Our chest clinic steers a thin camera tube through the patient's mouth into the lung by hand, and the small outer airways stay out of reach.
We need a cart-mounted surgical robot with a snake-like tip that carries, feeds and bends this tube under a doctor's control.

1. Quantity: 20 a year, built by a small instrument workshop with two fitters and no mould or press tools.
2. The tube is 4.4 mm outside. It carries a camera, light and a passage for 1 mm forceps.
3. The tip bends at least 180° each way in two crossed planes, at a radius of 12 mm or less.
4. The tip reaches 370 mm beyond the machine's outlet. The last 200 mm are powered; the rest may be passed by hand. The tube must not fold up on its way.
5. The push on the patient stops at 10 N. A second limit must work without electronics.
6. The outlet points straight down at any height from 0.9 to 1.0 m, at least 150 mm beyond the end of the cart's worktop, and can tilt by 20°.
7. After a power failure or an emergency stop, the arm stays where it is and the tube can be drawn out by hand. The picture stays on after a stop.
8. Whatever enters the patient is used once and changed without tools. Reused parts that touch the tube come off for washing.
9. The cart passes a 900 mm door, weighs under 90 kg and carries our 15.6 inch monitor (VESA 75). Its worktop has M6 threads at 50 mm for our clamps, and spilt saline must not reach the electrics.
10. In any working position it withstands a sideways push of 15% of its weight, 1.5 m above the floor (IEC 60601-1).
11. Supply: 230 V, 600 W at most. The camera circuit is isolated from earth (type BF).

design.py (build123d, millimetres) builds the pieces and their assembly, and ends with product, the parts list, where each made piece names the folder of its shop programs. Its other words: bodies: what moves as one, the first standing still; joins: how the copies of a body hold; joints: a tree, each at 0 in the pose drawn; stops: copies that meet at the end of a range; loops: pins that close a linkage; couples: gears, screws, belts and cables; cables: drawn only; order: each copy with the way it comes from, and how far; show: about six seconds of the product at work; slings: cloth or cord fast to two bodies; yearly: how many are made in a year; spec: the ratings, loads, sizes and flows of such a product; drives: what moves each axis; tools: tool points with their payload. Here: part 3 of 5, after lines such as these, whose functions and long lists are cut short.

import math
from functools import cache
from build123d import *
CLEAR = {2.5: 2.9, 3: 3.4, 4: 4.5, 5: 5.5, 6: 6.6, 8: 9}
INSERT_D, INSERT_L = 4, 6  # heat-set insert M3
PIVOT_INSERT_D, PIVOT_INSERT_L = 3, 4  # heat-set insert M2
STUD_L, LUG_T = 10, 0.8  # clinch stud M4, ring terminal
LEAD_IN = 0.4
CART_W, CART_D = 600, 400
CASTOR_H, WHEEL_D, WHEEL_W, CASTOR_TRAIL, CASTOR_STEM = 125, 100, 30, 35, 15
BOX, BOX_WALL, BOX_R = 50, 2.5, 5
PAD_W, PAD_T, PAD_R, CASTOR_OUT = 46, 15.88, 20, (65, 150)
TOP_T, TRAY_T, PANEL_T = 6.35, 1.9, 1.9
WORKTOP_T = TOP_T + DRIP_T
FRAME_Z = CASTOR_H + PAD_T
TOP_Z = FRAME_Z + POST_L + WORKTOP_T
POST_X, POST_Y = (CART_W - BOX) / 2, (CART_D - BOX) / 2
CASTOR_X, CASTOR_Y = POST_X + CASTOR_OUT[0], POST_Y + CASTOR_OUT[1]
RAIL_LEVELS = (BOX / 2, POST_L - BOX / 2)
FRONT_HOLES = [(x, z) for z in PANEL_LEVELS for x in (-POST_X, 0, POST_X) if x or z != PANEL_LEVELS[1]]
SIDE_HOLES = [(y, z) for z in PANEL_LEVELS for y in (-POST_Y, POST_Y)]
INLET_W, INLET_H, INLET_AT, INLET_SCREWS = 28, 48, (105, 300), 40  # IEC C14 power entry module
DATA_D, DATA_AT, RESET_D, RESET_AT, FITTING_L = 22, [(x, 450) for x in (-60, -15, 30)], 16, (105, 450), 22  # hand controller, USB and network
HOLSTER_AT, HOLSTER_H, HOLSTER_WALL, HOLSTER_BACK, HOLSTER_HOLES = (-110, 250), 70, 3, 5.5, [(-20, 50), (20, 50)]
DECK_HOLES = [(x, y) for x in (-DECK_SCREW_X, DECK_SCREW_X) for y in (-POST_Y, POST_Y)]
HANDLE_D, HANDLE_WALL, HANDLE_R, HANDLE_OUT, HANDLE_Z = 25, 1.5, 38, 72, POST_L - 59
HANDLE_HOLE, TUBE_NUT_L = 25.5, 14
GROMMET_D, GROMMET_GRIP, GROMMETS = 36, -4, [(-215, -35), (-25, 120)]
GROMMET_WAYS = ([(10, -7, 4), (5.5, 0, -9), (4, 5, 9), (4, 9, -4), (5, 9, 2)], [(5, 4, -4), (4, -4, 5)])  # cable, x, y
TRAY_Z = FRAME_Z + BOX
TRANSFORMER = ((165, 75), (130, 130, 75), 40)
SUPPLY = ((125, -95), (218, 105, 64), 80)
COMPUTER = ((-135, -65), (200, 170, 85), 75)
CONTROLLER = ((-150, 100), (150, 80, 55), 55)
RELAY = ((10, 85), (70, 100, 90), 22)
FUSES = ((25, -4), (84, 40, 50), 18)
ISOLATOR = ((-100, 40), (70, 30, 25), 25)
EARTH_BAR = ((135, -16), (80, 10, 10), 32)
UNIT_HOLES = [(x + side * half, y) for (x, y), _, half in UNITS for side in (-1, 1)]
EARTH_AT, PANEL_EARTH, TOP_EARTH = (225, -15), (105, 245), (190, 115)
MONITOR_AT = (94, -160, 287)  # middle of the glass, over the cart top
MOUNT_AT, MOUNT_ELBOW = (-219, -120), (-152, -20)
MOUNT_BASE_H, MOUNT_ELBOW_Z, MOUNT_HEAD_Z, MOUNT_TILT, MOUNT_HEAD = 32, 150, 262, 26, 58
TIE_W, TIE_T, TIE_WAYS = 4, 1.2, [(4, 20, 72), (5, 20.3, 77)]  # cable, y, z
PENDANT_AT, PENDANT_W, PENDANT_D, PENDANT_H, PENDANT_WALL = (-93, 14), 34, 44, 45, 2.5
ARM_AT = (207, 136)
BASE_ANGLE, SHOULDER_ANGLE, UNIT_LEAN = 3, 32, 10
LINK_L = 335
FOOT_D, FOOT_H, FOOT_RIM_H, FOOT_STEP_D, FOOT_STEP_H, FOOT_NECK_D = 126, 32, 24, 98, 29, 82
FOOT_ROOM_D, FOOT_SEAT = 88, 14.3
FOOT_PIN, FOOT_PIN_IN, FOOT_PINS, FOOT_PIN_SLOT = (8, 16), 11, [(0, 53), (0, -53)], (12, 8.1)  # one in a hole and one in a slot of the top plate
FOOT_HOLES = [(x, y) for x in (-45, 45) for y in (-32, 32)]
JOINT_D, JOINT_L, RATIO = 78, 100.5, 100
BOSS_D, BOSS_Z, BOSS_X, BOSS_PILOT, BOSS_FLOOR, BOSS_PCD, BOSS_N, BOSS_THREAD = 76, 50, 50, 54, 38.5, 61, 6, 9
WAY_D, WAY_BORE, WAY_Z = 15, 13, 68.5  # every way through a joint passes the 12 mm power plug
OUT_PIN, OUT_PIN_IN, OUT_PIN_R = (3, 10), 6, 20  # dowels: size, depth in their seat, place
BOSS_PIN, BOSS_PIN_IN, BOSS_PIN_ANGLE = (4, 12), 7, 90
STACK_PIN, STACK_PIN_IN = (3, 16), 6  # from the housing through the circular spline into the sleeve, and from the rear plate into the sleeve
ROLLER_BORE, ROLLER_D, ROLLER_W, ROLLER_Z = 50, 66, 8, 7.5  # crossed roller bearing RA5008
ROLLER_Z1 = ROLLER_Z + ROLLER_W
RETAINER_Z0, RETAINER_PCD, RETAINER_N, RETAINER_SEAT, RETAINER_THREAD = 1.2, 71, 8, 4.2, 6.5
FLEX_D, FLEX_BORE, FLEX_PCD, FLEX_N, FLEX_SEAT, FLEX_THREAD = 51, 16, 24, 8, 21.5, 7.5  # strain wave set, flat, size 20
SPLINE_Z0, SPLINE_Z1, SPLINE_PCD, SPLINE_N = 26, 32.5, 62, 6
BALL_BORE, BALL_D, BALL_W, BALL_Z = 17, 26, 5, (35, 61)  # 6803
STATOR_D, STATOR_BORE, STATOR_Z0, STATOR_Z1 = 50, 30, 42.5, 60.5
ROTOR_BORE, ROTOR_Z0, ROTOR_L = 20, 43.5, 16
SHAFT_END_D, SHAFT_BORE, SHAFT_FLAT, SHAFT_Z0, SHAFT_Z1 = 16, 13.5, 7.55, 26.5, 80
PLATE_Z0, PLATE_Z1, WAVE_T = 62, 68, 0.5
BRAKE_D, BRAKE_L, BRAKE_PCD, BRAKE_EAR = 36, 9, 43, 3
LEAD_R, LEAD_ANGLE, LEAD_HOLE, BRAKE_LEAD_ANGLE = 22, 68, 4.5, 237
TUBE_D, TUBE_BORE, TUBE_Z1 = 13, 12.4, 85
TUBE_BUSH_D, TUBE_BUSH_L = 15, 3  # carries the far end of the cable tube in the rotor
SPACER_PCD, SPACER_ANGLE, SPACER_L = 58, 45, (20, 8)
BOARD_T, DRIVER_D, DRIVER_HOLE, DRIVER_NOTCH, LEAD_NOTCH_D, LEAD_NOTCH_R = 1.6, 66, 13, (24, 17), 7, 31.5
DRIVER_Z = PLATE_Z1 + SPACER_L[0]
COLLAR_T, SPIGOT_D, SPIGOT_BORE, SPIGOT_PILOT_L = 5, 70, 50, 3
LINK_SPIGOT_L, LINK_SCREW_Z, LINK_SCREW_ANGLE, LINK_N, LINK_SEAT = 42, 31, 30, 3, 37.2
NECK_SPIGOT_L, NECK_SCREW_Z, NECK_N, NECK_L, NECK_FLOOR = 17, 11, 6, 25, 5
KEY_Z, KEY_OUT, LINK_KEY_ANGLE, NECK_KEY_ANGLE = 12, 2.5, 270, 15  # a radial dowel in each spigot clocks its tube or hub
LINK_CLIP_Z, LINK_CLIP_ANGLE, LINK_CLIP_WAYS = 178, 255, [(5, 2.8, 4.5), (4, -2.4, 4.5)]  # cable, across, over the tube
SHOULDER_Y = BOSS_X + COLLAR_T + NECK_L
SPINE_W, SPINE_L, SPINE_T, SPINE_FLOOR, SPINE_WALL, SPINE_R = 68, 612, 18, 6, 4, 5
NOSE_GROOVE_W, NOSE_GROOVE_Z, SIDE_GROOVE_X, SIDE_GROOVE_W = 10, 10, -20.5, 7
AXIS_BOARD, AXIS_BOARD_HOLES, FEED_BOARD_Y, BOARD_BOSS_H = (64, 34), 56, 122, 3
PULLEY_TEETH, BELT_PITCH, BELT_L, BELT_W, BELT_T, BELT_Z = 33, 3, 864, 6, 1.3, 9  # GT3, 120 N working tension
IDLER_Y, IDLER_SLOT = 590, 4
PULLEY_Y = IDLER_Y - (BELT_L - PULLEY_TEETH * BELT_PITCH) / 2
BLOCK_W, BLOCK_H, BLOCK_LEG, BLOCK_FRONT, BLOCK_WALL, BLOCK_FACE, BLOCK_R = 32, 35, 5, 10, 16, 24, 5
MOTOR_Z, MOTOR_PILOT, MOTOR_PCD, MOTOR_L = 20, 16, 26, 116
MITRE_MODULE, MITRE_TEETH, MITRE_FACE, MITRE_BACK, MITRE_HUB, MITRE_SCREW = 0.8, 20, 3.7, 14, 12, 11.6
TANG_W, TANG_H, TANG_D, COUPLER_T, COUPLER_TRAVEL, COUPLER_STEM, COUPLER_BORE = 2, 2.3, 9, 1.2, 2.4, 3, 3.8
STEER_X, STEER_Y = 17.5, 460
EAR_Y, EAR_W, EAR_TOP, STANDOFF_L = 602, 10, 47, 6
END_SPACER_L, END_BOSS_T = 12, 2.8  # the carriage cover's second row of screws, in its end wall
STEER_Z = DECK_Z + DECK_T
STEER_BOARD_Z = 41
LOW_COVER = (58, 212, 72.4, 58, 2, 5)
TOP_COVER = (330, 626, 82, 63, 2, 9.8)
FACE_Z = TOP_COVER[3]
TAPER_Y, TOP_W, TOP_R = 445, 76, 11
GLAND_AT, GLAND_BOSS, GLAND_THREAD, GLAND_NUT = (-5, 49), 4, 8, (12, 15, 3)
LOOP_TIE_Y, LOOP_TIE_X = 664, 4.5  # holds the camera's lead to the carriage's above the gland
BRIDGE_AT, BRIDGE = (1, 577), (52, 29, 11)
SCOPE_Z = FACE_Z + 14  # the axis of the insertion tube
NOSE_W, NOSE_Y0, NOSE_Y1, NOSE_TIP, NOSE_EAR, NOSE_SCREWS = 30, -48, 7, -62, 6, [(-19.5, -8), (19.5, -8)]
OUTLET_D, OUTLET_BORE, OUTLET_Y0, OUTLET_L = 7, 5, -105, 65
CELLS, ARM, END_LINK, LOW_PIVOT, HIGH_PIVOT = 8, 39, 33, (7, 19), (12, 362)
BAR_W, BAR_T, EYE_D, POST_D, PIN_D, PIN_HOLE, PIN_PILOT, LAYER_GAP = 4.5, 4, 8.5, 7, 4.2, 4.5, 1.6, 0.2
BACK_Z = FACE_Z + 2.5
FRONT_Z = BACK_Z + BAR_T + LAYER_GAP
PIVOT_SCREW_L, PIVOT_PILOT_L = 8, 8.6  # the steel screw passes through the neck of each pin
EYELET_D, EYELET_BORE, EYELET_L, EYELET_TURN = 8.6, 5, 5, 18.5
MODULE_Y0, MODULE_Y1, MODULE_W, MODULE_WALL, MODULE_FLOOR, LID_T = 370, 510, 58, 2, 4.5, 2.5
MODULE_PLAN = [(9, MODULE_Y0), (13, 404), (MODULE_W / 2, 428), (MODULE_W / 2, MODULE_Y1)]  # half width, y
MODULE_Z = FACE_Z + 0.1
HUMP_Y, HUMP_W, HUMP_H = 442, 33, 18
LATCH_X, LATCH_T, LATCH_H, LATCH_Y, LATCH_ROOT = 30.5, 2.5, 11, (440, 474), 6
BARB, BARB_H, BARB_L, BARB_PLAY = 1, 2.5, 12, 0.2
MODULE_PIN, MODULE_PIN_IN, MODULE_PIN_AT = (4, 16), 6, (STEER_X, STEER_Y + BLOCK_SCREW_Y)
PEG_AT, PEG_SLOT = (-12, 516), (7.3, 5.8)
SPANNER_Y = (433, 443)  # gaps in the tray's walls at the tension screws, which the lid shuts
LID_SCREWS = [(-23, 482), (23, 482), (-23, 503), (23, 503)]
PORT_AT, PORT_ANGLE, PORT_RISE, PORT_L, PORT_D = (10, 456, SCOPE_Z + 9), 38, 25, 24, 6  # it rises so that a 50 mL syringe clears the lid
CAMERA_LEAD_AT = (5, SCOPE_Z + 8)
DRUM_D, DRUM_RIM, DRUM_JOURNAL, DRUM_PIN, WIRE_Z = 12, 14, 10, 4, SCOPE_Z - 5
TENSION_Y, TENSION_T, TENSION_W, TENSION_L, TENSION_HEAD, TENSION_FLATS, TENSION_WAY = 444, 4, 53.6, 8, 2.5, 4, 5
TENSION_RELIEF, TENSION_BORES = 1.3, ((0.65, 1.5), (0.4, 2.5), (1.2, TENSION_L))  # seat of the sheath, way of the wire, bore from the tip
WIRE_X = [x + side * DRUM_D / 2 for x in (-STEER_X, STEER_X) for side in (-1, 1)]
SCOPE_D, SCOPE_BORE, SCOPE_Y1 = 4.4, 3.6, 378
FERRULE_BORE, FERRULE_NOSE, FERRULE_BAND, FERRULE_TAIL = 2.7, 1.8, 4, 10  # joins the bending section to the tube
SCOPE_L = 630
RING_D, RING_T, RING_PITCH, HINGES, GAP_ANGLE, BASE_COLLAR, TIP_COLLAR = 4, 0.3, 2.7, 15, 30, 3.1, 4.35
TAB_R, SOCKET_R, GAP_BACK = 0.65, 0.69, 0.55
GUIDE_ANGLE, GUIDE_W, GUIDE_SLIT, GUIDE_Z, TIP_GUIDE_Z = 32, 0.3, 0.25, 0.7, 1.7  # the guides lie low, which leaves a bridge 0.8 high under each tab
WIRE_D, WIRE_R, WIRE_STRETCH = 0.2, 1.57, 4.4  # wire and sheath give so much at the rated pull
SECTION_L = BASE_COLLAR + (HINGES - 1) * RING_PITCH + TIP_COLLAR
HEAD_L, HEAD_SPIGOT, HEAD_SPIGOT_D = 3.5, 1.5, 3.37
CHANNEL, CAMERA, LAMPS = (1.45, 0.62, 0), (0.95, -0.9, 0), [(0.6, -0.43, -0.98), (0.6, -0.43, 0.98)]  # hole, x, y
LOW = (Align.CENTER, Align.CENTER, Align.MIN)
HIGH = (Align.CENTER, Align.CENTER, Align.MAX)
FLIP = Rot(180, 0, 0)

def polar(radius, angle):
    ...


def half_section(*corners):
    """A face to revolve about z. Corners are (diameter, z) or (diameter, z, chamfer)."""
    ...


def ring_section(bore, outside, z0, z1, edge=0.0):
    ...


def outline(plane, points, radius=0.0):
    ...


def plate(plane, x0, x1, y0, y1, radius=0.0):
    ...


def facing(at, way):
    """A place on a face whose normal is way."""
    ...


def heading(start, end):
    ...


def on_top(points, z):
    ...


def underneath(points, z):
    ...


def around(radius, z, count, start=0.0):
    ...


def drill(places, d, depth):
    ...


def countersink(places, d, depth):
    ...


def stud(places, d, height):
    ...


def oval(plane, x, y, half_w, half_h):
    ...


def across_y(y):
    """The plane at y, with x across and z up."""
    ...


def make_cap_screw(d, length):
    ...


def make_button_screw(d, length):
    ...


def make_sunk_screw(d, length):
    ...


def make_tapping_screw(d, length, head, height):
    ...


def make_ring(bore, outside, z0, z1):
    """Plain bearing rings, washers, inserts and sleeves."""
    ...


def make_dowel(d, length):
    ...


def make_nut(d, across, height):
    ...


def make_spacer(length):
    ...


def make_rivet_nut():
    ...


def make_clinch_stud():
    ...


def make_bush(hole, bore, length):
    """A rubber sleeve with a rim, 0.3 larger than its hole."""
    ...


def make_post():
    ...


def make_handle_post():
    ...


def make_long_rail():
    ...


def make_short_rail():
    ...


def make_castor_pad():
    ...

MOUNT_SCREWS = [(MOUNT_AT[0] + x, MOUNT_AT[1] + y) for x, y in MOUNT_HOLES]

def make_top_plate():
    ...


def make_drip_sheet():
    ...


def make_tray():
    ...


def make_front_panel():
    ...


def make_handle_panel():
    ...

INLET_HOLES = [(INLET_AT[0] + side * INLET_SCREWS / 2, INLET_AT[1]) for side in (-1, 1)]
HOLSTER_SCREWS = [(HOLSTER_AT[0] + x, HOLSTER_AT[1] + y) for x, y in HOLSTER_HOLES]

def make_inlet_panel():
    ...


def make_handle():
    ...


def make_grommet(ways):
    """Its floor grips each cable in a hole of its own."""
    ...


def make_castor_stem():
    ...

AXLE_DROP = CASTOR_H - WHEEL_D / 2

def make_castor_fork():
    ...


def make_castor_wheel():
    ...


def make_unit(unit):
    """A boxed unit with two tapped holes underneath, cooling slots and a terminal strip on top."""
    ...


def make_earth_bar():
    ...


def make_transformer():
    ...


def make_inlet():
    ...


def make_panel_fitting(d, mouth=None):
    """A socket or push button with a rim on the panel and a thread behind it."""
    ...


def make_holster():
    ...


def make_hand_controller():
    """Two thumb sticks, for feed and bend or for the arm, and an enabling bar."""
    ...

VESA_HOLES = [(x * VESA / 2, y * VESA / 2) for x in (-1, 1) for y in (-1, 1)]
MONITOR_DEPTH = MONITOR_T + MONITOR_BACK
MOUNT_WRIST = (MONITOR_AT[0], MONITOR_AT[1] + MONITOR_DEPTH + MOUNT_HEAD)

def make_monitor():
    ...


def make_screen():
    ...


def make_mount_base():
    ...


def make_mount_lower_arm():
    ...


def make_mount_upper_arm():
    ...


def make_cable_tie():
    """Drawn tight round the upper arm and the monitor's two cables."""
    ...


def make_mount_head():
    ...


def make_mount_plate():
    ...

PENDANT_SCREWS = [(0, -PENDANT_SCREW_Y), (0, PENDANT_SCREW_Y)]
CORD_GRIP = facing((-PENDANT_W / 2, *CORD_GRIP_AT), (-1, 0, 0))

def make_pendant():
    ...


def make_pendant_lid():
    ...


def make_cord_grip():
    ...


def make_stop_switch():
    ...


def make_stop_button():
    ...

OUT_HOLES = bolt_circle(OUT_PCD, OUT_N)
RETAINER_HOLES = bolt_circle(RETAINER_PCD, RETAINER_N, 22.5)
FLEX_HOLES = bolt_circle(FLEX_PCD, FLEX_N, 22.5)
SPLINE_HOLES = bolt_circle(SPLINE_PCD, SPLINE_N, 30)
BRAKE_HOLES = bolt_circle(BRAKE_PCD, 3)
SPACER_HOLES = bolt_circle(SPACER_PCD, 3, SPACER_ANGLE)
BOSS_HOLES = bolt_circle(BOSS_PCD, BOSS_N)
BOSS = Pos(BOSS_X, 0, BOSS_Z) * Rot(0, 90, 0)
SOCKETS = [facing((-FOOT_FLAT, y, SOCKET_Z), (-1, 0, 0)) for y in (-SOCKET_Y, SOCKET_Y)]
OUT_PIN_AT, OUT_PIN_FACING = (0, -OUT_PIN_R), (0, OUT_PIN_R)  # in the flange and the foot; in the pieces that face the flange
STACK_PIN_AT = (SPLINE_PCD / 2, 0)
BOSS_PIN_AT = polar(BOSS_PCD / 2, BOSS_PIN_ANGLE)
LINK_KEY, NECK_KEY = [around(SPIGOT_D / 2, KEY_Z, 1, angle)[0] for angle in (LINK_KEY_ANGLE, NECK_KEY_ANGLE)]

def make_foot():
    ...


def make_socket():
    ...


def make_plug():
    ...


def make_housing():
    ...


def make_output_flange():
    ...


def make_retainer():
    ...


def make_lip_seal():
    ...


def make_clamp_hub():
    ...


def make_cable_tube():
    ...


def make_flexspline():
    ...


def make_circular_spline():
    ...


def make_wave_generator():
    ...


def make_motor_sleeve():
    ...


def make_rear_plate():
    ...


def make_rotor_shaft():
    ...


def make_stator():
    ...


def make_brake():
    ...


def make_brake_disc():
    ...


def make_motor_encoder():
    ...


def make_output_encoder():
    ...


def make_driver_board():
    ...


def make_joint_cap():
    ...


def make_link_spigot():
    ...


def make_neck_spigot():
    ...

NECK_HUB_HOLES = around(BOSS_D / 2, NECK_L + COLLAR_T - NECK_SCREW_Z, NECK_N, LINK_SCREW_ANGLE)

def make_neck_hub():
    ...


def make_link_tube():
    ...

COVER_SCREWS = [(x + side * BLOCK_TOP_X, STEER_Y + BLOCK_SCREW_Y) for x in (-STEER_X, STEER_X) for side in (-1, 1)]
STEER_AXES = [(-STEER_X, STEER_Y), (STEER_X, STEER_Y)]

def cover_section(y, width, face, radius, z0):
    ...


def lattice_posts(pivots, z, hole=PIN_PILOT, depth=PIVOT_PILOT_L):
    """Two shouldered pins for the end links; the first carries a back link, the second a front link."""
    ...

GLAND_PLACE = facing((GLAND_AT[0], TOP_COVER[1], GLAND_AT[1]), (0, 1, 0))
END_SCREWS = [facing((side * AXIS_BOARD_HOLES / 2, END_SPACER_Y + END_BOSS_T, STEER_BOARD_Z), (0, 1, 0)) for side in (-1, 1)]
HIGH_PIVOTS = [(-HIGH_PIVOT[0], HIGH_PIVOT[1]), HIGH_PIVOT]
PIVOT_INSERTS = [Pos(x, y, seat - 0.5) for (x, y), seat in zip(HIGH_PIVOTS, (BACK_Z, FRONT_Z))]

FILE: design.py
def make_carriage_cover():
    y0, y1, width, face, wall, radius = TOP_COVER
    with BuildPart() as cover:
        for inset, mode in ((0, Mode.ADD), (wall, Mode.SUBTRACT)):
            rows = [(y0, width), (TAPER_Y, width), (y1 - TOP_R, TOP_W)]
            rows += [(y1 - TOP_R + (TOP_R - inset) * math.sin(a), TOP_W - 2 * (TOP_R - inset) * (1 - math.cos(a))) for a in (math.pi * k / 12 for k in range(1, 7))]
            shell = [cover_section(y, w - 2 * inset, face - inset, radius - inset - 3 * (y > TAPER_Y), -2.3 - inset) for y, w in rows]
            loft(shell, ruled=True, mode=mode)
        extrude(plate(Plane.XY.offset(-5), -SPINE_W / 2 - 0.8, SPINE_W / 2 + 0.8, y0, y1), SPINE_T + 5.8, mode=Mode.SUBTRACT)
        stud([GLAND_PLACE * Pos(0, 0, -GLAND_BOSS)], 18, GLAND_BOSS - 1)
        drill([GLAND_PLACE], 12.5, GLAND_BOSS + 1)
        stud(on_top(COVER_SCREWS, STEER_Z + BLOCK_H), 8, face - STEER_Z - BLOCK_H - 1)
        countersink(on_top(COVER_SCREWS, face), 3, 8)
        drill(on_top(STEER_AXES, face), TANG_D + 1.5, wall)
        stud([place * Pos(0, 0, -END_BOSS_T) for place in END_SCREWS], 9, END_BOSS_T)
        drill(END_SCREWS, CLEAR[3], END_BOSS_T)
        drill([place * Pos(0, 0, wall) for place in END_SCREWS], 6.2, wall)
        stud([Pos(*PEG_AT, face - 4.5)], 8, 3)
        drill([Pos(*PEG_AT, face)], INSERT_D, 4.5)
        drill([Pos(*MODULE_PIN_AT, face)], CLEAR[4], wall)
        for side in (-1, 1):
            tip, post, under = LATCH_X + LATCH_T + BARB_PLAY, LATCH_X + LATCH_T + BARB + 0.3, MODULE_Z + BARB_H + BARB_PLAY
            lip = [(post, face - wall), (post + 2, face - wall), (post + 2, under + 2), (tip + 0.6, under + 2), (tip, under + 1), (tip, under), (post, under)]
            extrude(outline(across_y(LATCH_Y[0] - 1), [(side * x, z) for x, z in lip]), BARB_L + 2, dir=(0, 1, 0))
        lattice_posts(HIGH_PIVOTS, face - 1, 2.2, SCOPE_Z - face)
        drill(PIVOT_INSERTS, PIVOT_INSERT_D, SCOPE_Z - face)
    return cover.part


def make_loop_tie():
    """Drawn tight round a 5 mm lead on the z axis and a 4 mm lead beside it."""
    with BuildPart() as tie:
        with BuildSketch(), Locations((0.25 - LOOP_TIE_X / 2, 0)):
            SlotOverall(2 * LOOP_TIE_X + 2 * TIE_T, 5 + 2 * TIE_T)
            SlotOverall(2 * LOOP_TIE_X, 5, mode=Mode.SUBTRACT)
        extrude(amount=TIE_W / 2, both=True)
        with Locations((-LOOP_TIE_X - 2.5, 0, 0)):
            Box(4, 4.5, TIE_W + 1, align=(Align.MAX, Align.CENTER, Align.CENTER))
            Box(14, TIE_T, TIE_W, align=(Align.MAX, Align.CENTER, Align.CENTER))
    return tie.part


def make_video_bridge():
    with BuildPart() as bridge:
        extrude(plate(Plane.XY, -BRIDGE[0] / 2, BRIDGE[0] / 2, -BRIDGE[1] / 2, BRIDGE[1] / 2, 2.5), BRIDGE[2])
        fillet(bridge.edges().group_by(Axis.Z)[-1], 1.2)
    return bridge.part


def make_nose_guide():
    half, foot = NOSE_W / 2, SPINE_T + 3
    with BuildPart() as nose:
        extrude(plate(Plane.XY.offset(SPINE_T), -half, half, -20, LOW_COVER[0] - 0.5, 3), foot - SPINE_T)
        (x0, y), (x1, _) = NOSE_SCREWS
        extrude(plate(Plane.XY.offset(SPINE_T), x0 - 5, x1 + 5, y - 6, y + 6, 5), NOSE_EAR)
        extrude(plate(Plane.XY.offset(SPINE_T), -half + 1, half - 1, -18, NOSE_Y1, 4), SCOPE_Z - 8 - SPINE_T)
        extrude(outline(Plane.YZ, [(-10, 30), (NOSE_Y0 + 8, SCOPE_Z - 8), (-10, SCOPE_Z - 8)]), 2.5, both=True)
        rows = [(NOSE_Y0, 9, 8), (NOSE_Y0 + 7, half, 11), (NOSE_Y1 - 5, half, 11), (NOSE_Y1, half - 2, 9)]
        loft([plate(across_y(y), -w, w, SCOPE_Z - h, SCOPE_Z + h, 6) for y, w, h in rows], ruled=True)
        loft([oval(across_y(y), 0, SCOPE_Z, r, r) for y, r in ((NOSE_TIP, 5), (NOSE_Y0 + 1, 7.5))])
        extrude(outline(Plane.YZ, [(0, 42), (LOW_PIVOT[1] + 5, FACE_Z - 4), (LOW_PIVOT[1] + 5, FACE_Z), (0, FACE_Z)]), half - 3, both=True)
        lattice_posts([LOW_PIVOT, (-LOW_PIVOT[0], LOW_PIVOT[1])], FACE_Z - 1)
        extrude(plate(Plane.XY.offset(SPINE_T), -half + 3.5, half - 3.5, -15.5, NOSE_Y1 - 2.5, 2), SCOPE_Z - 13 - SPINE_T, mode=Mode.SUBTRACT)
        extrude(plate(Plane.XY.offset(SPINE_T), 0.15 - NOSE_GROOVE_W / 2, NOSE_GROOVE_W / 2 - 0.15, 20, 54, 2), -1.5)  # clocks it in the cable groove
        drill(on_top(NOSE_SCREWS, SPINE_T + NOSE_EAR), CLEAR[3], NOSE_EAR)
        mouth = facing((0, NOSE_Y1, SCOPE_Z), (0, 1, 0))
        drill([mouth], OUTLET_BORE + 0.2, NOSE_Y1 - NOSE_TIP)
        with Locations(mouth):
            Cone(OUTLET_BORE / 2, 5, 5, align=HIGH, mode=Mode.SUBTRACT)
        drill([facing((0, NOSE_TIP, SCOPE_Z), (0, -1, 0))], OUTLET_D + 0.2, OUTLET_Y0 + OUTLET_L - NOSE_TIP)
    return nose.part


def make_outlet():
    with BuildPart() as outlet:
        revolve(ring_section(OUTLET_BORE, OUTLET_D, 0, OUTLET_L, 0.3), Axis.Z)
    return outlet.part


# ================================================================ lattice
def lattice_lean():
    """The angle of the links from the cross direction at which the lattice spans from nose to carriage."""
    low, high = 0.0, 45.0
    for _ in range(50):
        lean = (low + high) / 2
        half_width, rise = polar(ARM, lean)
        span = 2 * CELLS * rise + sum(math.sqrt(END_LINK ** 2 - (half_width - x) ** 2) for x, _ in (LOW_PIVOT, HIGH_PIVOT))
        low, high = (lean, high) if span < HIGH_PIVOT[1] - LOW_PIVOT[1] else (low, lean)
    return lean


LEAN = lattice_lean()
SPREAD, RISE = polar(ARM, LEAN)
NODE_Y = [LOW_PIVOT[1] + math.sqrt(END_LINK ** 2 - (SPREAD - LOW_PIVOT[0]) ** 2) + 2 * RISE * k for k in range(CELLS + 1)]
CROSSINGS = [(0, y + RISE) for y in NODE_Y[:-1]]


def lattice_bar(eyes, pins, holes):
    """A bar along x with its underside on z = 0; the pins rise through the front layer."""
    with BuildPart() as bar:
        with BuildSketch():
            add(plate(Plane.XY, eyes[0], eyes[-1], -BAR_W / 2, BAR_W / 2))
            with Locations(*[(x, 0) for x in eyes]):
                Circle(EYE_D / 2)
        extrude(amount=BAR_T)
        for x in pins:
            stud([Pos(x, 0, 0)], PIN_D, 2 * (BAR_T + LAYER_GAP))
            drill([Pos(x, 0, 2 * (BAR_T + LAYER_GAP))], PIN_PILOT, 2 * (BAR_T + LAYER_GAP))
        drill([Pos(x, 0, BAR_T) for x in holes], PIN_HOLE, BAR_T)
    return bar.part


@cache
def make_back_link():
    return lattice_bar((-ARM, 0, ARM), (-ARM, ARM), (0,))


@cache
def make_front_link():
    with BuildPart() as link:
        add(lattice_bar((-ARM, 0, ARM), (), (-ARM, ARM)))
        stud([Pos(0, 0, -BAR_T - 2 * LAYER_GAP)], PIN_D, BAR_T + 2 * LAYER_GAP)
        eye = Pos(0, 0, SCOPE_Z - FRONT_Z) * Rot(0, 0, EYELET_TURN) * Rot(90, 0, 0)
        with Locations(eye):
            Cylinder(EYELET_D / 2, EYELET_L)
            with Locations((0, -4)):
                Box(5.4, 3.5, EYELET_L)
        with Locations(eye, eye * Rot(180, 0, 0)):
            Cone(EYELET_BORE / 2, EYELET_BORE / 2 + 0.6, EYELET_L / 2, align=LOW, mode=Mode.SUBTRACT)
        drill(underneath([(0, 0)], -BAR_T - 2 * LAYER_GAP), PIN_PILOT, PIVOT_PILOT_L)
    return link.part


@cache
def make_back_end_link():
    return lattice_bar((0, END_LINK), (END_LINK,), (0,))


@cache
def make_front_end_link():
    return lattice_bar((0, END_LINK), (), (0, END_LINK))


# ================================================================ tube module
def module_plan(z, inset=0.0):
    ends = {MODULE_Y0: inset + 8 * bool(inset), MODULE_Y1: -inset}
    side = [(x - inset * 1.2, y + ends.get(y, 0)) for x, y in MODULE_PLAN]
    return outline(Plane.XY.offset(z), side + [(-x, y) for x, y in side[::-1]], 4 - inset)


SCOPE_MOUTH = facing((0, MODULE_Y0, SCOPE_Z), (0, -1, 0))
RELIEF_D, RELIEF_RIM = 7, 9


def seat_strain_relief():
    drill([SCOPE_MOUTH], RELIEF_D, 12)
    drill([SCOPE_MOUTH * Pos(0, 0, -3)], RELIEF_RIM + 0.3, 2.3)


def make_module_tray():
    floor = MODULE_Z + MODULE_FLOOR
    with BuildPart() as tray:
        extrude(module_plan(MODULE_Z), SCOPE_Z - MODULE_Z, dir=(0, 0, 1))
        extrude(module_plan(floor, MODULE_WALL), SCOPE_Z, dir=(0, 0, 1), mode=Mode.SUBTRACT)
        extrude(plate(Plane.XY.offset(floor), -MODULE_W / 2, MODULE_W / 2, *SPANNER_Y), SCOPE_Z, mode=Mode.SUBTRACT)
        for side in (-1, 1):
            x0, x1, root = LATCH_X, LATCH_X + LATCH_T, LATCH_Y[1] + LATCH_ROOT
            arm = [(x0, LATCH_Y[0]), (x1, LATCH_Y[0]), (x1, root), (MODULE_W / 2 - 1, root), (MODULE_W / 2 - 1, LATCH_Y[1]), (x0, LATCH_Y[1])]
            extrude(outline(Plane.XY.offset(MODULE_Z), [(side * x, y) for x, y in arm], 0.7), LATCH_H, dir=(0, 0, 1))
            barb = [(x1 - 1, 0), (x1, 0), (x1 + BARB, 0.7 * BARB_H), (x1 + BARB, BARB_H), (x1 - 1, BARB_H)]
            pad = [(x1 - 1, LATCH_H - 4.5), (x1 + 1.5, LATCH_H - 4.5), (x1 + 1.5, LATCH_H), (x1 - 1, LATCH_H)]
            for corners in (barb, pad):
                extrude(outline(across_y(LATCH_Y[0]), [(side * x, MODULE_Z + z) for x, z in corners]), BARB_L, dir=(0, 1, 0))
        extrude(plate(Plane.XY.offset(MODULE_Z), PEG_AT[0] - 5.5, PEG_AT[0] + 5.5, MODULE_Y1 - 6, PEG_AT[1] + 5.5, 4), 2.5)
        with BuildSketch(Plane.XY.offset(MODULE_Z)), Locations(Pos(*PEG_AT) * heading(PEG_AT, MODULE_PIN_AT)):
            SlotOverall(*PEG_SLOT)
        extrude(amount=MODULE_FLOOR, mode=Mode.SUBTRACT)
        stud(on_top(LID_SCREWS, MODULE_Z), 7.6, SCOPE_Z - MODULE_Z)
        drill(on_top(LID_SCREWS, SCOPE_Z), 1.75, 8)
        stud([Pos(*MODULE_PIN_AT, floor)], 8, 2)
        drill(underneath([MODULE_PIN_AT], MODULE_Z), MODULE_PIN[0] + 0.3, MODULE_FLOOR + 0.3)
        with Locations((*MODULE_PIN_AT, MODULE_Z)):
            Cone(MODULE_PIN[0] / 2 + 1, MODULE_PIN[0] / 2, 1, align=LOW, mode=Mode.SUBTRACT)
        # Two ribs behind the tension bar take the push of the sheaths
        with Locations((0, TENSION_Y + TENSION_T / 2 + 3.15, floor)), GridLocations(2 * STEER_X, 0, 2, 1):
            Box(7, 6, 8, align=LOW)
        drill(on_top(STEER_AXES, floor), DRUM_JOURNAL + 0.3, MODULE_FLOOR)
        seat_strain_relief()
    return tray.part


PORT = facing(PORT_AT, (*polar(1, 90 - PORT_ANGLE), math.tan(math.radians(PORT_RISE))))


def hump_section(y, half_width, height):
    return cover_section(y, 2 * half_width, SCOPE_Z + height, 0.8 * min(half_width, height), SCOPE_Z)


def make_module_lid():
    half = HUMP_W / 2
    with BuildPart() as lid:
        extrude(module_plan(SCOPE_Z), LID_T, dir=(0, 0, 1))
        loft([hump_section(y, w, h) for y, w, h in ((MODULE_Y0 + 1, 7, 8), (404, 11, 11), (HUMP_Y + 1, 14, 12))])
        loft([hump_section(y, w, h) for y, w, h in ((HUMP_Y, half - 1.5, HUMP_H - 1.5), (HUMP_Y + 2, half, HUMP_H), (MODULE_Y1 - 6, half, HUMP_H), (MODULE_Y1 - 0.5, half - 3, HUMP_H - 3))], ruled=True)
        stud([PORT], PORT_D + 4, PORT_L)
        rooms = ((MODULE_Y0 + 9, 5.5, 6), (404, 9, 9), (HUMP_Y + 3, 11.5, 10), (HUMP_Y + 8, 13, HUMP_H - 2), (MODULE_Y1 - 6, 13, HUMP_H - 2), (MODULE_Y1 - 3, 12, HUMP_H - 4))
        loft([hump_section(y, w, h) for y, w, h in rooms], ruled=True, mode=Mode.SUBTRACT)
        drill([PORT * Pos(0, 0, PORT_L)], PORT_D + 0.1, 7)
        drill([PORT * Pos(0, 0, PORT_L)], 2.5, PORT_L + 1)
        with Locations((0, sum(SPANNER_Y) / 2, SCOPE_Z)), GridLocations(MODULE_W - 1.8, 0, 2, 1):
            Box(1.8, SPANNER_Y[1] - SPANNER_Y[0] - 0.4, SCOPE_Z - MODULE_Z - MODULE_FLOOR - 0.2, align=HIGH)
        with Locations((0, TENSION_Y - TENSION_T / 2 - 1.15, SCOPE_Z)), GridLocations(2 * STEER_X, 0, 2, 1):
            Box(3, 2, 5, align=HIGH)  # keeps the tension bar against its ribs
        drill(underneath(STEER_AXES, SCOPE_Z), DRUM_PIN + 0.3, LID_T - 1)
        drill(on_top(LID_SCREWS, SCOPE_Z + LID_T), 2.5, LID_T)
        drill([facing((CAMERA_LEAD_AT[0], MODULE_Y1, CAMERA_LEAD_AT[1]), (0, 1, 0))], 5.2, 8)
        seat_strain_relief()
    return lid.part


def make_luer_port():
    with BuildPart() as port:
        # ISO 80369-7: 6% taper, lock lugs 7.8 across
        revolve(half_section((1.5, -7), (PORT_D, -7), (PORT_D, 0), (9, 0), (9, 1.5), (6.5, 1.5), (6.5, 7.5), (7.8, 7.5), (7.8, 9), (4.3, 9), (3.8, 1), (1.5, 0)), Axis.Z)
    return port.part


def make_strain_relief():
    with BuildPart() as relief:
        revolve(half_section((SCOPE_D, -8), (RELIEF_D, -8), (RELIEF_D, -5.15), (RELIEF_RIM, -5.15), (RELIEF_RIM, -3.15), (RELIEF_D, -3.15), (RELIEF_D, 0), (5.4, 18), (SCOPE_D, 18)), Axis.Z)
    return relief.part


DRUM_FACE, DRUM_SEAT, DRUM_TOP, DRUM_WIRE = 0.1, MODULE_FLOOR + 0.1, SCOPE_Z - MODULE_Z - 0.2, WIRE_Z - MODULE_Z
SLOT_W, SLOT_H = TANG_W + 0.1, 3
DRUM_ANCHOR = facing((0, -DRUM_D / 2, DRUM_WIRE), (0, -1, 0))  # each wire lies three quarters round the drum


@cache
def make_drum():
    with BuildPart() as drum:
        barrel = DRUM_D - WIRE_D
        revolve(half_section((0, DRUM_FACE), (DRUM_JOURNAL, DRUM_FACE, 0.3), (DRUM_JOURNAL, DRUM_SEAT), (DRUM_RIM, DRUM_SEAT), (DRUM_RIM, DRUM_WIRE - 1.5), (barrel, DRUM_WIRE - 1.5), (barrel, DRUM_WIRE + 1.5),
                             (DRUM_RIM, DRUM_WIRE + 1.5), (DRUM_RIM, DRUM_TOP, 0.3), (DRUM_PIN, DRUM_TOP), (DRUM_PIN, DRUM_TOP + 1.5, 0.2), (0, DRUM_TOP + 1.5)), Axis.Z)
        flank = [(SLOT_W / 2 + LEAD_IN, DRUM_FACE), (SLOT_W / 2, DRUM_FACE + LEAD_IN), (SLOT_W / 2, SLOT_H)]
        extrude(outline(Plane.XZ, flank + [(-x, z) for x, z in flank[::-1]]), DRUM_RIM / 2, both=True, mode=Mode.SUBTRACT)
        drill([DRUM_ANCHOR], 1.2, 4)  # takes the crimped middle of the wire pair
    return drum.part


TENSION_BUSH = Pos(0, 0.5, TENSION_T)


def make_tension_bar():
    with BuildPart() as bar:
        extrude(plate(Plane.XY, -TENSION_W / 2 + 0.4, TENSION_W / 2 - 0.4, MODULE_Z + MODULE_FLOOR - WIRE_Z, SCOPE_Z - WIRE_Z - 0.1, 1), TENSION_T)
        drill(on_top([(x, 0) for x in WIRE_X], TENSION_T), 3, TENSION_T)
        drill([TENSION_BUSH], TENSION_WAY, TENSION_T)
    return bar.part


@cache
def make_tension_screw():
    with BuildPart() as screw:
        revolve(half_section((0, -TENSION_L), (3, -TENSION_L, 0.3), (3, -TENSION_RELIEF), (2.2, -TENSION_RELIEF), (2.2, 0), (4.8, 0, 0.2), (4.8, TENSION_HEAD, 0.2), (0, TENSION_HEAD)), Axis.Z)
        with GridLocations(TENSION_FLATS + 2, 0, 2, 1):
            Box(2, 6, TENSION_HEAD, align=LOW, mode=Mode.SUBTRACT)
        for place, (d, depth) in zip([Pos(0, 0, TENSION_HEAD)] * 2 + underneath([(0, 0)], -TENSION_L), TENSION_BORES):
            drill([place], d, depth)
    return screw.part


def make_insertion_tube():
    with BuildPart() as tube:
        revolve(ring_section(SCOPE_BORE, SCOPE_D, -SCOPE_L, -FERRULE_BAND), Axis.Z)
    return tube.part


def make_ferrule():
    """Its nose is soldered in the base collar and its tail bonded in the tube; braid and skin are bonded over its band."""
    tail, end = SCOPE_BORE - 0.05, -FERRULE_BAND - FERRULE_TAIL
    with BuildPart() as ferrule:
        revolve(half_section((FERRULE_BORE, end), (tail, end, 0.1), (tail, -FERRULE_BAND), (RING_D, -FERRULE_BAND), (RING_D, 0), (HEAD_SPIGOT_D, 0),
                             (HEAD_SPIGOT_D, FERRULE_NOSE, 0.1), (FERRULE_BORE, FERRULE_NOSE)), Axis.Z)
    return ferrule.part


def hinge_disc(radius, z, angle):
    """A round tab or socket, cut toward the tube's axis."""
    spread = math.tan(radius / (RING_D / 2 - 0.62 * RING_T))
    return [oval(Plane(origin=(*polar(r, angle), z), x_dir=(*polar(1, angle + 90), 0), z_dir=(*polar(1, angle), 0)), 0, 0, r * spread, radius)
            for r in (1.4, 2.1)]

def bending_tube(length, sockets, tabs, guides, guide_z, pressed=True):
    """A length of the bending section: sockets on the x axis at z = 0, tabs on the y axis at z = length, wire guides at the given angles."""
    outer, inner, reach = RING_D / 2, RING_D / 2 - RING_T, RING_D
    slope = reach * math.tan(math.radians(GAP_ANGLE / 2))
    with BuildPart() as ring:
        revolve(ring_section(2 * inner, RING_D, -GAP_BACK if sockets else 0, length + TAB_R if tabs else length), Axis.Z)
        if tabs:
            with BuildPart(mode=Mode.SUBTRACT):
                top = length - GAP_BACK
                extrude(outline(Plane.XZ, [(-reach, top - slope), (0, top), (reach, top - slope), (reach, length + 2), (-reach, length + 2)]), reach, both=True)
                for angle in (90, 270):
                    loft(hinge_disc(TAB_R, length, angle), mode=Mode.SUBTRACT)
        if sockets:
            extrude(outline(Plane.YZ, [(-reach, slope - GAP_BACK), (0, -GAP_BACK), (reach, slope - GAP_BACK), (reach, -2), (-reach, -2)]), reach, both=True, mode=Mode.SUBTRACT)
            for angle in (0, 180):
                loft(hinge_disc(SOCKET_R, 0, angle), mode=Mode.SUBTRACT)
        for angle in guides:
            window = [(0, 0), polar(reach, angle - GUIDE_ANGLE), polar(reach, angle + GUIDE_ANGLE)]
            extrude(outline(Plane.XY.offset(guide_z), window), GUIDE_W / 2 + GUIDE_SLIT, both=True, mode=Mode.SUBTRACT)
            # The strip between the two slits, pressed in over a pin
            middle = polar((outer + inner) * math.cos(math.radians(GUIDE_ANGLE)), angle) if pressed else (0, 0)
            with BuildSketch(Plane.XY.offset(guide_z)):
                with Locations(middle):
                    Circle(outer)
                    Circle(inner, mode=Mode.SUBTRACT)
                Circle(outer - 0.02 * pressed, mode=Mode.INTERSECT)
                add(outline(Plane.XY, [(0, 0), polar(reach, angle - GUIDE_ANGLE - 12), polar(reach, angle + GUIDE_ANGLE + 12)]), mode=Mode.INTERSECT)
            extrude(amount=GUIDE_W / 2, both=True)
    return ring.part


BENDING_PIECES = {"ring": (RING_PITCH, True, True, (90, 270), GUIDE_Z), "base": (BASE_COLLAR, False, True, (), 0), "tip": (TIP_COLLAR, True, False, (0, 90, 180, 270), TIP_GUIDE_Z)}


@cache
def make_bending_ring():
    return bending_tube(*BENDING_PIECES["ring"])


def make_base_collar():
    return bending_tube(*BENDING_PIECES["base"])


def make_tip_collar():
    return bending_tube(*BENDING_PIECES["tip"])


def make_distal_head():
    with BuildPart() as head:
        revolve(half_section((0, -HEAD_SPIGOT), (HEAD_SPIGOT_D, -HEAD_SPIGOT, 0.1), (HEAD_SPIGOT_D, 0), (SCOPE_D, 0), (SCOPE_D, HEAD_L, 0.4), (0, HEAD_L)), Axis.Z)
        for d, x, y in (CHANNEL, CAMERA, *LAMPS):
            drill([Pos(x, y, HEAD_L)], d, HEAD_L + HEAD_SPIGOT)
    return head.part


@cache
def make_potted(d, length):
    """A camera or lamp in its round sleeve, or a magnet; its face is at z = 0."""
    with BuildPart() as part:
        Cylinder(d / 2 - 0.02, length, align=HIGH)
    return part.part


# ================================================================ where everything stands
FRAME, TOP, TRAY = Pos(0, 0, FRAME_Z), Pos(0, 0, TOP_Z), Pos(0, 0, TRAY_Z + TRAY_T)
CORNERS = [(-POST_X, -POST_Y), (-POST_X, POST_Y), (POST_X, -POST_Y), (POST_X, POST_Y)]
PADS = [Pos(x, y, CASTOR_H) * Rot(0, 0, 180 * (x < 0)) * (Pos() if x * y > 0 else Pos(0, 0, PAD_T) * FLIP) for x, y in CORNERS]
CASTORS = [Pos(math.copysign(CASTOR_X, x), math.copysign(CASTOR_Y, y), CASTOR_H) * Rot(0, 0, 180 * (x > 0)) for x, y in CORNERS]
WHEELS = [castor * Pos(CASTOR_TRAIL, 0, -AXLE_DROP) * Rot(90, 0, 0) for castor in CASTORS]
PANELS = [FRAME * Rot(0, 0, turn) * Pos(0, -size / 2, 0) * Rot(90, 0, 0) for turn, size in ((0, CART_D), (180, CART_D), (-90, CART_W), (90, CART_W))]
HANDLE = FRAME * Pos(-POST_X + BOX / 2 - BOX_WALL, 0, HANDLE_Z)
HANDLE_ENDS = [HANDLE * Pos(0, y, 0) * Rot(0, 90, 0) for y in (-POST_Y, POST_Y)]
INLET = PANELS[3] * Pos(*INLET_AT, 0)
DATA_SOCKETS, RESET = [PANELS[3] * place for place in on_top(DATA_AT, PANEL_T)], PANELS[3] * Pos(*RESET_AT, PANEL_T)
HOLSTER = PANELS[3] * Pos(*HOLSTER_AT, PANEL_T)
HAND = HOLSTER * Pos(0, HOLSTER_WALL, HOLSTER_BACK + 0.5)
PANEL_HOLES = [panel * Pos(x, y) for panel, holes in zip(PANELS, (FRONT_HOLES, FRONT_HOLES, SIDE_HOLES, SIDE_HOLES)) for x, y in holes]
RIVET_NUTS = PANEL_HOLES + on_top(DECK_HOLES, TRAY_Z) + on_top(DECK_HOLES, TOP_Z - WORKTOP_T)
EARTH_SEATS = [*(panel * Pos(*PANEL_EARTH) * FLIP for panel in PANELS), TRAY * Pos(*EARTH_AT), TOP * Pos(*TOP_EARTH, -WORKTOP_T) * FLIP]


MOUNT = TOP * Pos(*MOUNT_AT)
MOUNT_LOWER = MOUNT * Pos(0, 0, MOUNT_BASE_H) * heading(MOUNT_AT, MOUNT_ELBOW)
MOUNT_UPPER = TOP * Pos(*MOUNT_ELBOW, MOUNT_ELBOW_Z) * heading(MOUNT_ELBOW, MOUNT_WRIST)
MOUNT_TOP = TOP * Pos(*MOUNT_WRIST, MOUNT_HEAD_Z)
MONITOR = TOP * Pos(*MONITOR_AT) * Rot(90, 0, 0)
VESA_PLATE = MONITOR * Pos(0, 0, -MONITOR_DEPTH)
PENDANT = TOP * Pos(*PENDANT_AT)
STOP = PENDANT * Pos(0, 0, PENDANT_H)

FOOT = TOP * Pos(*ARM_AT)
BASE_OUT = FOOT * Pos(0, 0, FOOT_H)
BASE = BASE_OUT * Rot(0, 0, 90 + BASE_ANGLE)
SHOULDER_OUT = BASE * BOSS * Pos(0, 0, SHOULDER_Y - BOSS_X)
SHOULDER = SHOULDER_OUT * Rot(0, 0, -90 - SHOULDER_ANGLE)
ELBOW = SHOULDER * Pos(LINK_L, 0, 0) * Rot(0, 0, 180)
UNIT = SHOULDER * Pos(LINK_L, 0, 0) * FLIP * Rot(0, 0, UNIT_LEAN - SHOULDER_ANGLE)
HOUSINGS, OUTPUTS = (BASE, SHOULDER, ELBOW), (BASE_OUT, SHOULDER_OUT, UNIT * FLIP)
NECK = SHOULDER_OUT * FLIP
LINK = SHOULDER * BOSS * Pos(0, 0, COLLAR_T)
LINK_SPIGOTS = (SHOULDER * BOSS, ELBOW * BOSS * Rot(0, 0, 180))
KEYS = [BASE * BOSS * NECK_KEY, *(frame * LINK_KEY for frame in LINK_SPIGOTS)]
LINK_CLIP = LINK * around(BOSS_D / 2, LINK_CLIP_Z, 1, LINK_CLIP_ANGLE)[0]

BLOCKS = [UNIT * Pos(0, PULLEY_Y, SPINE_T) * Rot(0, 0, 180), *(UNIT * Pos(x, y, STEER_Z) for x, y in STEER_AXES)]
MOTORS = [block * Pos(0, BLOCK_FACE, MOTOR_Z) * Rot(90, 0, 0) for block in BLOCKS]
MOTOR_SHAFTS = [motor * Rot(0, 0, 180 / MITRE_TEETH) for motor in MOTORS]
GEARS = [block * Pos(0, 0, MOTOR_Z) for block in BLOCKS] + [shaft * Pos(0, 0, BLOCK_FACE) for shaft in MOTOR_SHAFTS]
AXLE_BEARINGS = [block * place for block in BLOCKS for place in (Pos(0, 0, BLOCK_H), FLIP)]
PULLEY = BLOCKS[0] * Pos(0, 0, BELT_Z - SPINE_T)
IDLER = UNIT * Pos(0, IDLER_Y, BELT_Z)
EARS = UNIT * Pos(0, EAR_Y, STEER_BOARD_Z) * Rot(-90, 0, 0)
AXIS_BOARDS = [UNIT * Pos(0, FEED_BOARD_Y, SPINE_FLOOR + BOARD_BOSS_H) * Rot(0, 0, 90), EARS * Pos(0, 0, STANDOFF_L)]
BOARD_ENDS = [(-AXIS_BOARD_HOLES / 2, 0), (AXIS_BOARD_HOLES / 2, 0)]
LOOP_TIE = UNIT * Pos(GLAND_AT[0], LOOP_TIE_Y, GLAND_AT[1]) * Rot(-90, 0, 0)

LOW_NODES = [(side * SPREAD, NODE_Y[0]) for side in (-1, 1)]
HIGH_NODES = [(side * SPREAD, NODE_Y[-1]) for side in (-1, 1)]
BACK_ENDS = [(LOW_PIVOT, LOW_NODES[1]), (HIGH_PIVOTS[0], HIGH_NODES[0])]
FRONT_ENDS = [((-LOW_PIVOT[0], LOW_PIVOT[1]), LOW_NODES[0]), (HIGH_PIVOT, HIGH_NODES[1])]
SIDE_NODES = [(side * SPREAD, y) for y in NODE_Y for side in (-1, 1)]
CROSSING_FEET = underneath(CROSSINGS, BACK_Z - LAYER_GAP)
LOW_PIVOT_TOPS, HIGH_PIVOT_TOPS = [[UNIT * Pos(*ends[k][0], z + BAR_T + LAYER_GAP) for ends, z in ((BACK_ENDS, BACK_Z), (FRONT_ENDS, FRONT_Z))] for k in (0, 1)]

TENSION_BAR = UNIT * Pos(0, TENSION_Y + TENSION_T / 2, WIRE_Z) * Rot(90, 0, 0)
SCOPE = UNIT * Pos(0, SCOPE_Y1 - SCOPE_L, SCOPE_Z) * Rot(90, 0, 0) * Rot(0, 0, 90)
HINGE_AT = [SCOPE * Pos(0, 0, BASE_COLLAR + k * RING_PITCH) * Rot(0, 0, 90 * (k % 2 == 0)) for k in range(HINGES)]
HEAD = SCOPE * Pos(0, 0, SECTION_L) * Rot(0, 0, 45)


def each(frames, places):
    return [frame * place for frame in frames for place in places]


if __name__ == "__main__":
    assembly = Compound(children=[
        *[FRAME * Pos(x, y) * make_handle_post() for x, y in CORNERS[:2]],  # Handle post
        *[FRAME * Pos(x, y) * Rot(0, 0, 90 * (y > 0)) * make_post() for x, y in CORNERS[2:]],  # Post
        *[FRAME * Rot(0, 0, turn) * Pos(0, -POST_Y, z) * make_long_rail() for turn in (0, 180) for z in RAIL_LEVELS],  # Long rail
        *[FRAME * Pos(x, 0, z) * Rot(0, 0, 90) * make_short_rail() for x in (-POST_X, POST_X) for z in RAIL_LEVELS],  # Short rail
        *[place * make_castor_pad() for place in PADS],  # Castor pad
        *[place * make_rivet_nut() for place in RIVET_NUTS],  # Rivet nut
        *[place * make_castor_stem() for place in CASTORS],  # Castor stem
        *[place * make_castor_fork() for place in CASTORS],  # Castor fork
        *[place * make_castor_wheel() for place in WHEELS],  # Castor wheel
        Pos(0, 0, TRAY_Z) * make_tray(),  # Tray-1
        TRAY * Pos(*TRANSFORMER[0]) * make_transformer(),  # Isolating transformer-1
        TRAY * Pos(*SUPPLY[0]) * make_unit(SUPPLY),  # Power supply-1
        TRAY * Pos(*COMPUTER[0]) * make_unit(COMPUTER),  # Image computer-1
        TRAY * Pos(*CONTROLLER[0]) * make_unit(CONTROLLER),  # Motion controller-1
        TRAY * Pos(*RELAY[0]) * make_unit(RELAY),  # Safety relay-1
        TRAY * Pos(*FUSES[0]) * make_unit(FUSES),  # Fuse block-1
        TRAY * Pos(*ISOLATOR[0]) * make_unit(ISOLATOR),  # Camera isolator-1
        TRAY * Pos(*EARTH_BAR[0]) * make_earth_bar(),  # Earth bar-1
        *[place * make_button_screw(4, 8) for place in underneath(UNIT_HOLES, TRAY_Z)],  # Unit screw
        *[place * Pos(0, 0, -sheet) * make_clinch_stud() for place, sheet in zip(EARTH_SEATS, [PANEL_T] * 4 + [TRAY_T])],  # Earth stud
        *[place * make_ring(4.3, 8, 0, LUG_T) for place in EARTH_SEATS],  # Earth lug
        *[place * Pos(0, 0, LUG_T) * make_nut(4, 7, 3.2) for place in EARTH_SEATS[:-1]],  # Earth nut
        EARTH_SEATS[-1] * Pos(0, 0, LUG_T) * make_button_screw(4, 6),  # Earth screw-1
        *[TRAY * place * make_button_screw(6, 16) for place in on_top(DECK_HOLES, 0)],  # Tray screw
        TOP * Pos(0, 0, -TOP_T) * make_top_plate(),  # Top plate-1
        TOP * Pos(0, 0, -WORKTOP_T) * make_drip_sheet(),  # Drip sheet-1
        *[TOP * place * make_sunk_screw(6, 20) for place in on_top(DECK_HOLES, 0)],  # Top screw
        TOP * Pos(*GROMMETS[0]) * make_grommet(GROMMET_WAYS[0]),  # Left grommet-1
        TOP * Pos(*GROMMETS[1]) * make_grommet(GROMMET_WAYS[1]),  # Rear grommet-1
        *[place * make_front_panel() for place in PANELS[:2]],  # Front panel
        PANELS[2] * make_handle_panel(),  # Handle panel-1
        PANELS[3] * make_inlet_panel(),  # Inlet panel-1
        *[place * Pos(0, 0, PANEL_T) * make_button_screw(6, 16) for place in PANEL_HOLES],  # Panel screw
        INLET * make_inlet(),  # Mains inlet-1
        *[PANELS[3] * place * make_button_screw(3, 6) for place in on_top(INLET_HOLES, PANEL_T)],  # Inlet screw
        *[place * make_panel_fitting(DATA_D, (12.5, 5)) for place in DATA_SOCKETS[:2]],  # USB socket
        DATA_SOCKETS[2] * make_panel_fitting(DATA_D, (12, 9)),  # Network socket-1
        *[place * make_ring(DATA_D, DATA_D + 5, -PANEL_T - 4, -PANEL_T) for place in DATA_SOCKETS],  # Socket ring nut
        RESET * make_panel_fitting(RESET_D),  # Reset button-1
        RESET * Pos(0, 0, 3 - PANEL_T) * make_ring(16, 20, -7, -3),  # Reset ring nut-1
        HOLSTER * make_holster(),  # Holster-1
        *[PANELS[3] * place * make_button_screw(4, 6) for place in underneath(HOLSTER_SCREWS, 0)],  # Holster screw
        HAND * make_hand_controller(),  # Hand controller-1
        HANDLE * make_handle(),  # Handle-1
        *[place * make_ring(8, HANDLE_D - 2 * HANDLE_WALL - 0.2, -TUBE_NUT_L, 0) for place in HANDLE_ENDS],  # Tube nut
        *[place * Pos(0, 0, BOX_WALL) * make_button_screw(8, 16) for place in HANDLE_ENDS],  # Handle screw

        MOUNT * make_mount_base(),  # Monitor arm base-1
        MOUNT_LOWER * make_mount_lower_arm(),  # Monitor lower arm-1
        MOUNT_UPPER * make_mount_upper_arm(),  # Monitor upper arm-1
        MOUNT_UPPER * make_cable_tie(),  # Cable tie-1
        MOUNT_TOP * make_mount_head(),  # Monitor swivel-1
        VESA_PLATE * make_mount_plate(),  # Monitor plate-1
        *[TOP * place * make_button_screw(6, 16) for place in underneath(MOUNT_SCREWS, -WORKTOP_T)],  # Mount screw
        MONITOR * make_monitor(),  # Monitor-1
        MONITOR * make_screen(),  # Screen-1
        *[VESA_PLATE * place * make_button_screw(4, 8) for place in underneath(VESA_HOLES, -3)],  # VESA screw
        PENDANT * make_pendant(),  # Stop pendant-1
        PENDANT * make_pendant_lid(),  # Pendant lid-1
        *[PENDANT * place * make_tapping_screw(2.9, 9.5, 5.5, 2.4) for place in underneath(PENDANT_SCREWS, 2.7)],  # Pendant screw
        PENDANT * CORD_GRIP * make_cord_grip(),  # Cord grip-1
        STOP * make_stop_switch(),  # Emergency stop switch-1
        STOP * make_stop_button(),  # Emergency stop button-1
        STOP * make_ring(16, 20, -7, -3),  # Stop ring nut-1

        FOOT * make_foot(),  # Arm foot-1
        *[FOOT * place * make_cap_screw(6, 20) for place in on_top(FOOT_HOLES, FOOT_SEAT)],  # Foot screw
        *[FOOT * place * make_dowel(*FOOT_PIN) for place in underneath(FOOT_PINS, FOOT_PIN_IN)],  # Foot dowel
        *[FOOT * place * make_socket() for place in SOCKETS],  # Foot socket
        FOOT * SOCKETS[0] * make_plug(),  # Bus plug-1
        FOOT * SOCKETS[1] * make_plug(),  # Power plug-1
        *[FOOT * place * make_cap_screw(3, 14) for place in underneath(OUT_HOLES, FOOT_RIM_H)],  # Base output screw
        *[place * make_housing() for place in (BASE, ELBOW)],  # Joint housing
        SHOULDER * make_housing(),  # Shoulder housing-1
        *[place * facing((BOSS_FLOOR, 0, WAY_Z), (1, 0, 0)) * make_bush(WAY_D, WAY_BORE, 3.2) for place in HOUSINGS],  # Housing bush
        *[place * make_output_flange() for place in OUTPUTS],  # Output flange
        *[place * Pos(*OUT_PIN_AT, OUT_PIN_IN) * FLIP * make_dowel(*OUT_PIN) for place in OUTPUTS],  # Output dowel
        *[place * BOSS * Pos(*BOSS_PIN_AT, -BOSS_PIN_IN) * make_dowel(*BOSS_PIN) for place in HOUSINGS],  # Boss dowel
        *[place * Pos(*STACK_PIN_AT, SPLINE_Z0 - STACK_PIN_IN) * make_dowel(*STACK_PIN) for place in HOUSINGS],  # Spline dowel
        *[place * Pos(*STACK_PIN_AT, PLATE_Z1) * FLIP * make_dowel(*STACK_PIN) for place in HOUSINGS],  # Rear plate dowel
        *[place * make_ring(ROLLER_BORE, 58.2, ROLLER_Z, ROLLER_Z1) for place in OUTPUTS],  # Crossed roller inner ring
        *[place * make_ring(58.3, ROLLER_D, ROLLER_Z, ROLLER_Z1) for place in HOUSINGS],  # Crossed roller outer ring
        *[place * make_retainer() for place in HOUSINGS],  # Bearing retainer
        *[place * Pos(0, 0, RETAINER_Z0) * make_lip_seal() for place in HOUSINGS],  # Lip seal
        *[place * make_cap_screw(2.5, 10) for place in each(HOUSINGS, underneath(RETAINER_HOLES, RETAINER_SEAT))],  # Retainer screw
        *[place * make_clamp_hub() for place in OUTPUTS],  # Clamp hub
        *[place * make_cable_tube() for place in OUTPUTS],  # Cable tube
        *[place * make_flexspline() for place in OUTPUTS],  # Flexspline
        *[place * make_cap_screw(4, 14) for place in each(OUTPUTS, on_top(FLEX_HOLES, FLEX_SEAT))],  # Flexspline screw
        *[place * make_circular_spline() for place in HOUSINGS],  # Circular spline
        *[place * make_wave_generator() for place in HOUSINGS],  # Wave generator
        *[place * make_motor_sleeve() for place in HOUSINGS],  # Motor sleeve
        *[place * make_stator() for place in HOUSINGS],  # Motor stator
        *[place * make_ring(ROTOR_BORE, STATOR_BORE - 0.6, ROTOR_Z0, ROTOR_Z0 + ROTOR_L) for place in HOUSINGS],  # Motor rotor
        *[place * make_rotor_shaft() for place in HOUSINGS],  # Rotor shaft
        *[place * make_ring(BALL_BORE, 19.9, 0, BALL_W) for place in each(HOUSINGS, [Pos(0, 0, z) for z in BALL_Z])],  # Rotor bearing inner ring
        *[place * make_ring(20, BALL_D, 0, BALL_W) for place in each(HOUSINGS, [Pos(0, 0, z) for z in BALL_Z])],  # Rotor bearing outer ring
        *[place * Pos(0, 0, BALL_Z[1] + BALL_W) * make_ring(21.5, BALL_D - 0.3, 0, WAVE_T) for place in HOUSINGS],  # Wave washer
        *[place * make_rear_plate() for place in HOUSINGS],  # Rear plate
        *[place * Pos(*polar(LEAD_R, LEAD_ANGLE), PLATE_Z1) * make_bush(LEAD_HOLE, 3.2, 7) for place in HOUSINGS],  # Motor lead bush
        *[place * make_cap_screw(3, 50) for place in each(HOUSINGS, on_top(SPLINE_HOLES, PLATE_Z1))],  # Motor tie screw
        *[place * Pos(0, 0, PLATE_Z1) * make_brake() for place in HOUSINGS],  # Brake
        *[place * Pos(0, 0, PLATE_Z1) * make_brake_disc() for place in HOUSINGS],  # Brake disc
        *[place * make_cap_screw(2.5, 8) for place in each(HOUSINGS, on_top(BRAKE_HOLES, PLATE_Z1 + BRAKE_EAR))],  # Brake screw
        *[place * make_motor_encoder() for place in HOUSINGS],  # Motor encoder ring
        *[place * make_ring(TUBE_D + 0.1, TUBE_BUSH_D, SHAFT_Z1, SHAFT_Z1 + TUBE_BUSH_L) for place in HOUSINGS],  # Cable tube bush
        *[place * make_output_encoder() for place in OUTPUTS],  # Output encoder ring
        *[place * make_spacer(SPACER_L[0]) for place in each(HOUSINGS, on_top(SPACER_HOLES, PLATE_Z1))],  # Board spacer
        *[place * Pos(0, 0, DRIVER_Z) * make_driver_board() for place in HOUSINGS],  # Driver board
        *[place * make_spacer(SPACER_L[1]) for place in each(HOUSINGS, on_top(SPACER_HOLES, DRIVER_Z + BOARD_T))],  # Cap spacer
        *[place * make_joint_cap() for place in HOUSINGS],  # Joint cap
        *[place * make_sunk_screw(3, 8) for place in each(HOUSINGS, on_top(SPACER_HOLES, JOINT_L))],  # Cap screw
        BASE * BOSS * make_neck_spigot(),  # Neck spigot-1
        *[BASE * BOSS * place * make_cap_screw(4, 25) for place in on_top(BOSS_HOLES, NECK_SPIGOT_L)],  # Neck spigot screw
        NECK * make_neck_hub(),  # Neck hub-1
        *[NECK * place * make_cap_screw(3, 12) for place in on_top(OUT_HOLES, NECK_FLOOR)],  # Shoulder output screw
        *[NECK * place * make_button_screw(5, 10) for place in NECK_HUB_HOLES],  # Neck screw
        LINK_SPIGOTS[0] * make_link_spigot(),  # Shoulder spigot-1
        LINK_SPIGOTS[1] * make_link_spigot(),  # Elbow spigot-1
        *[place * make_cap_screw(4, 50) for place in each(LINK_SPIGOTS, on_top(BOSS_HOLES, LINK_SPIGOT_L))],  # Link spigot screw
        *[place * Pos(0, 0, KEY_OUT) * FLIP * make_dowel(*BOSS_PIN) for place in KEYS],  # Spigot dowel
        LINK * make_link_tube(),  # Link tube-1
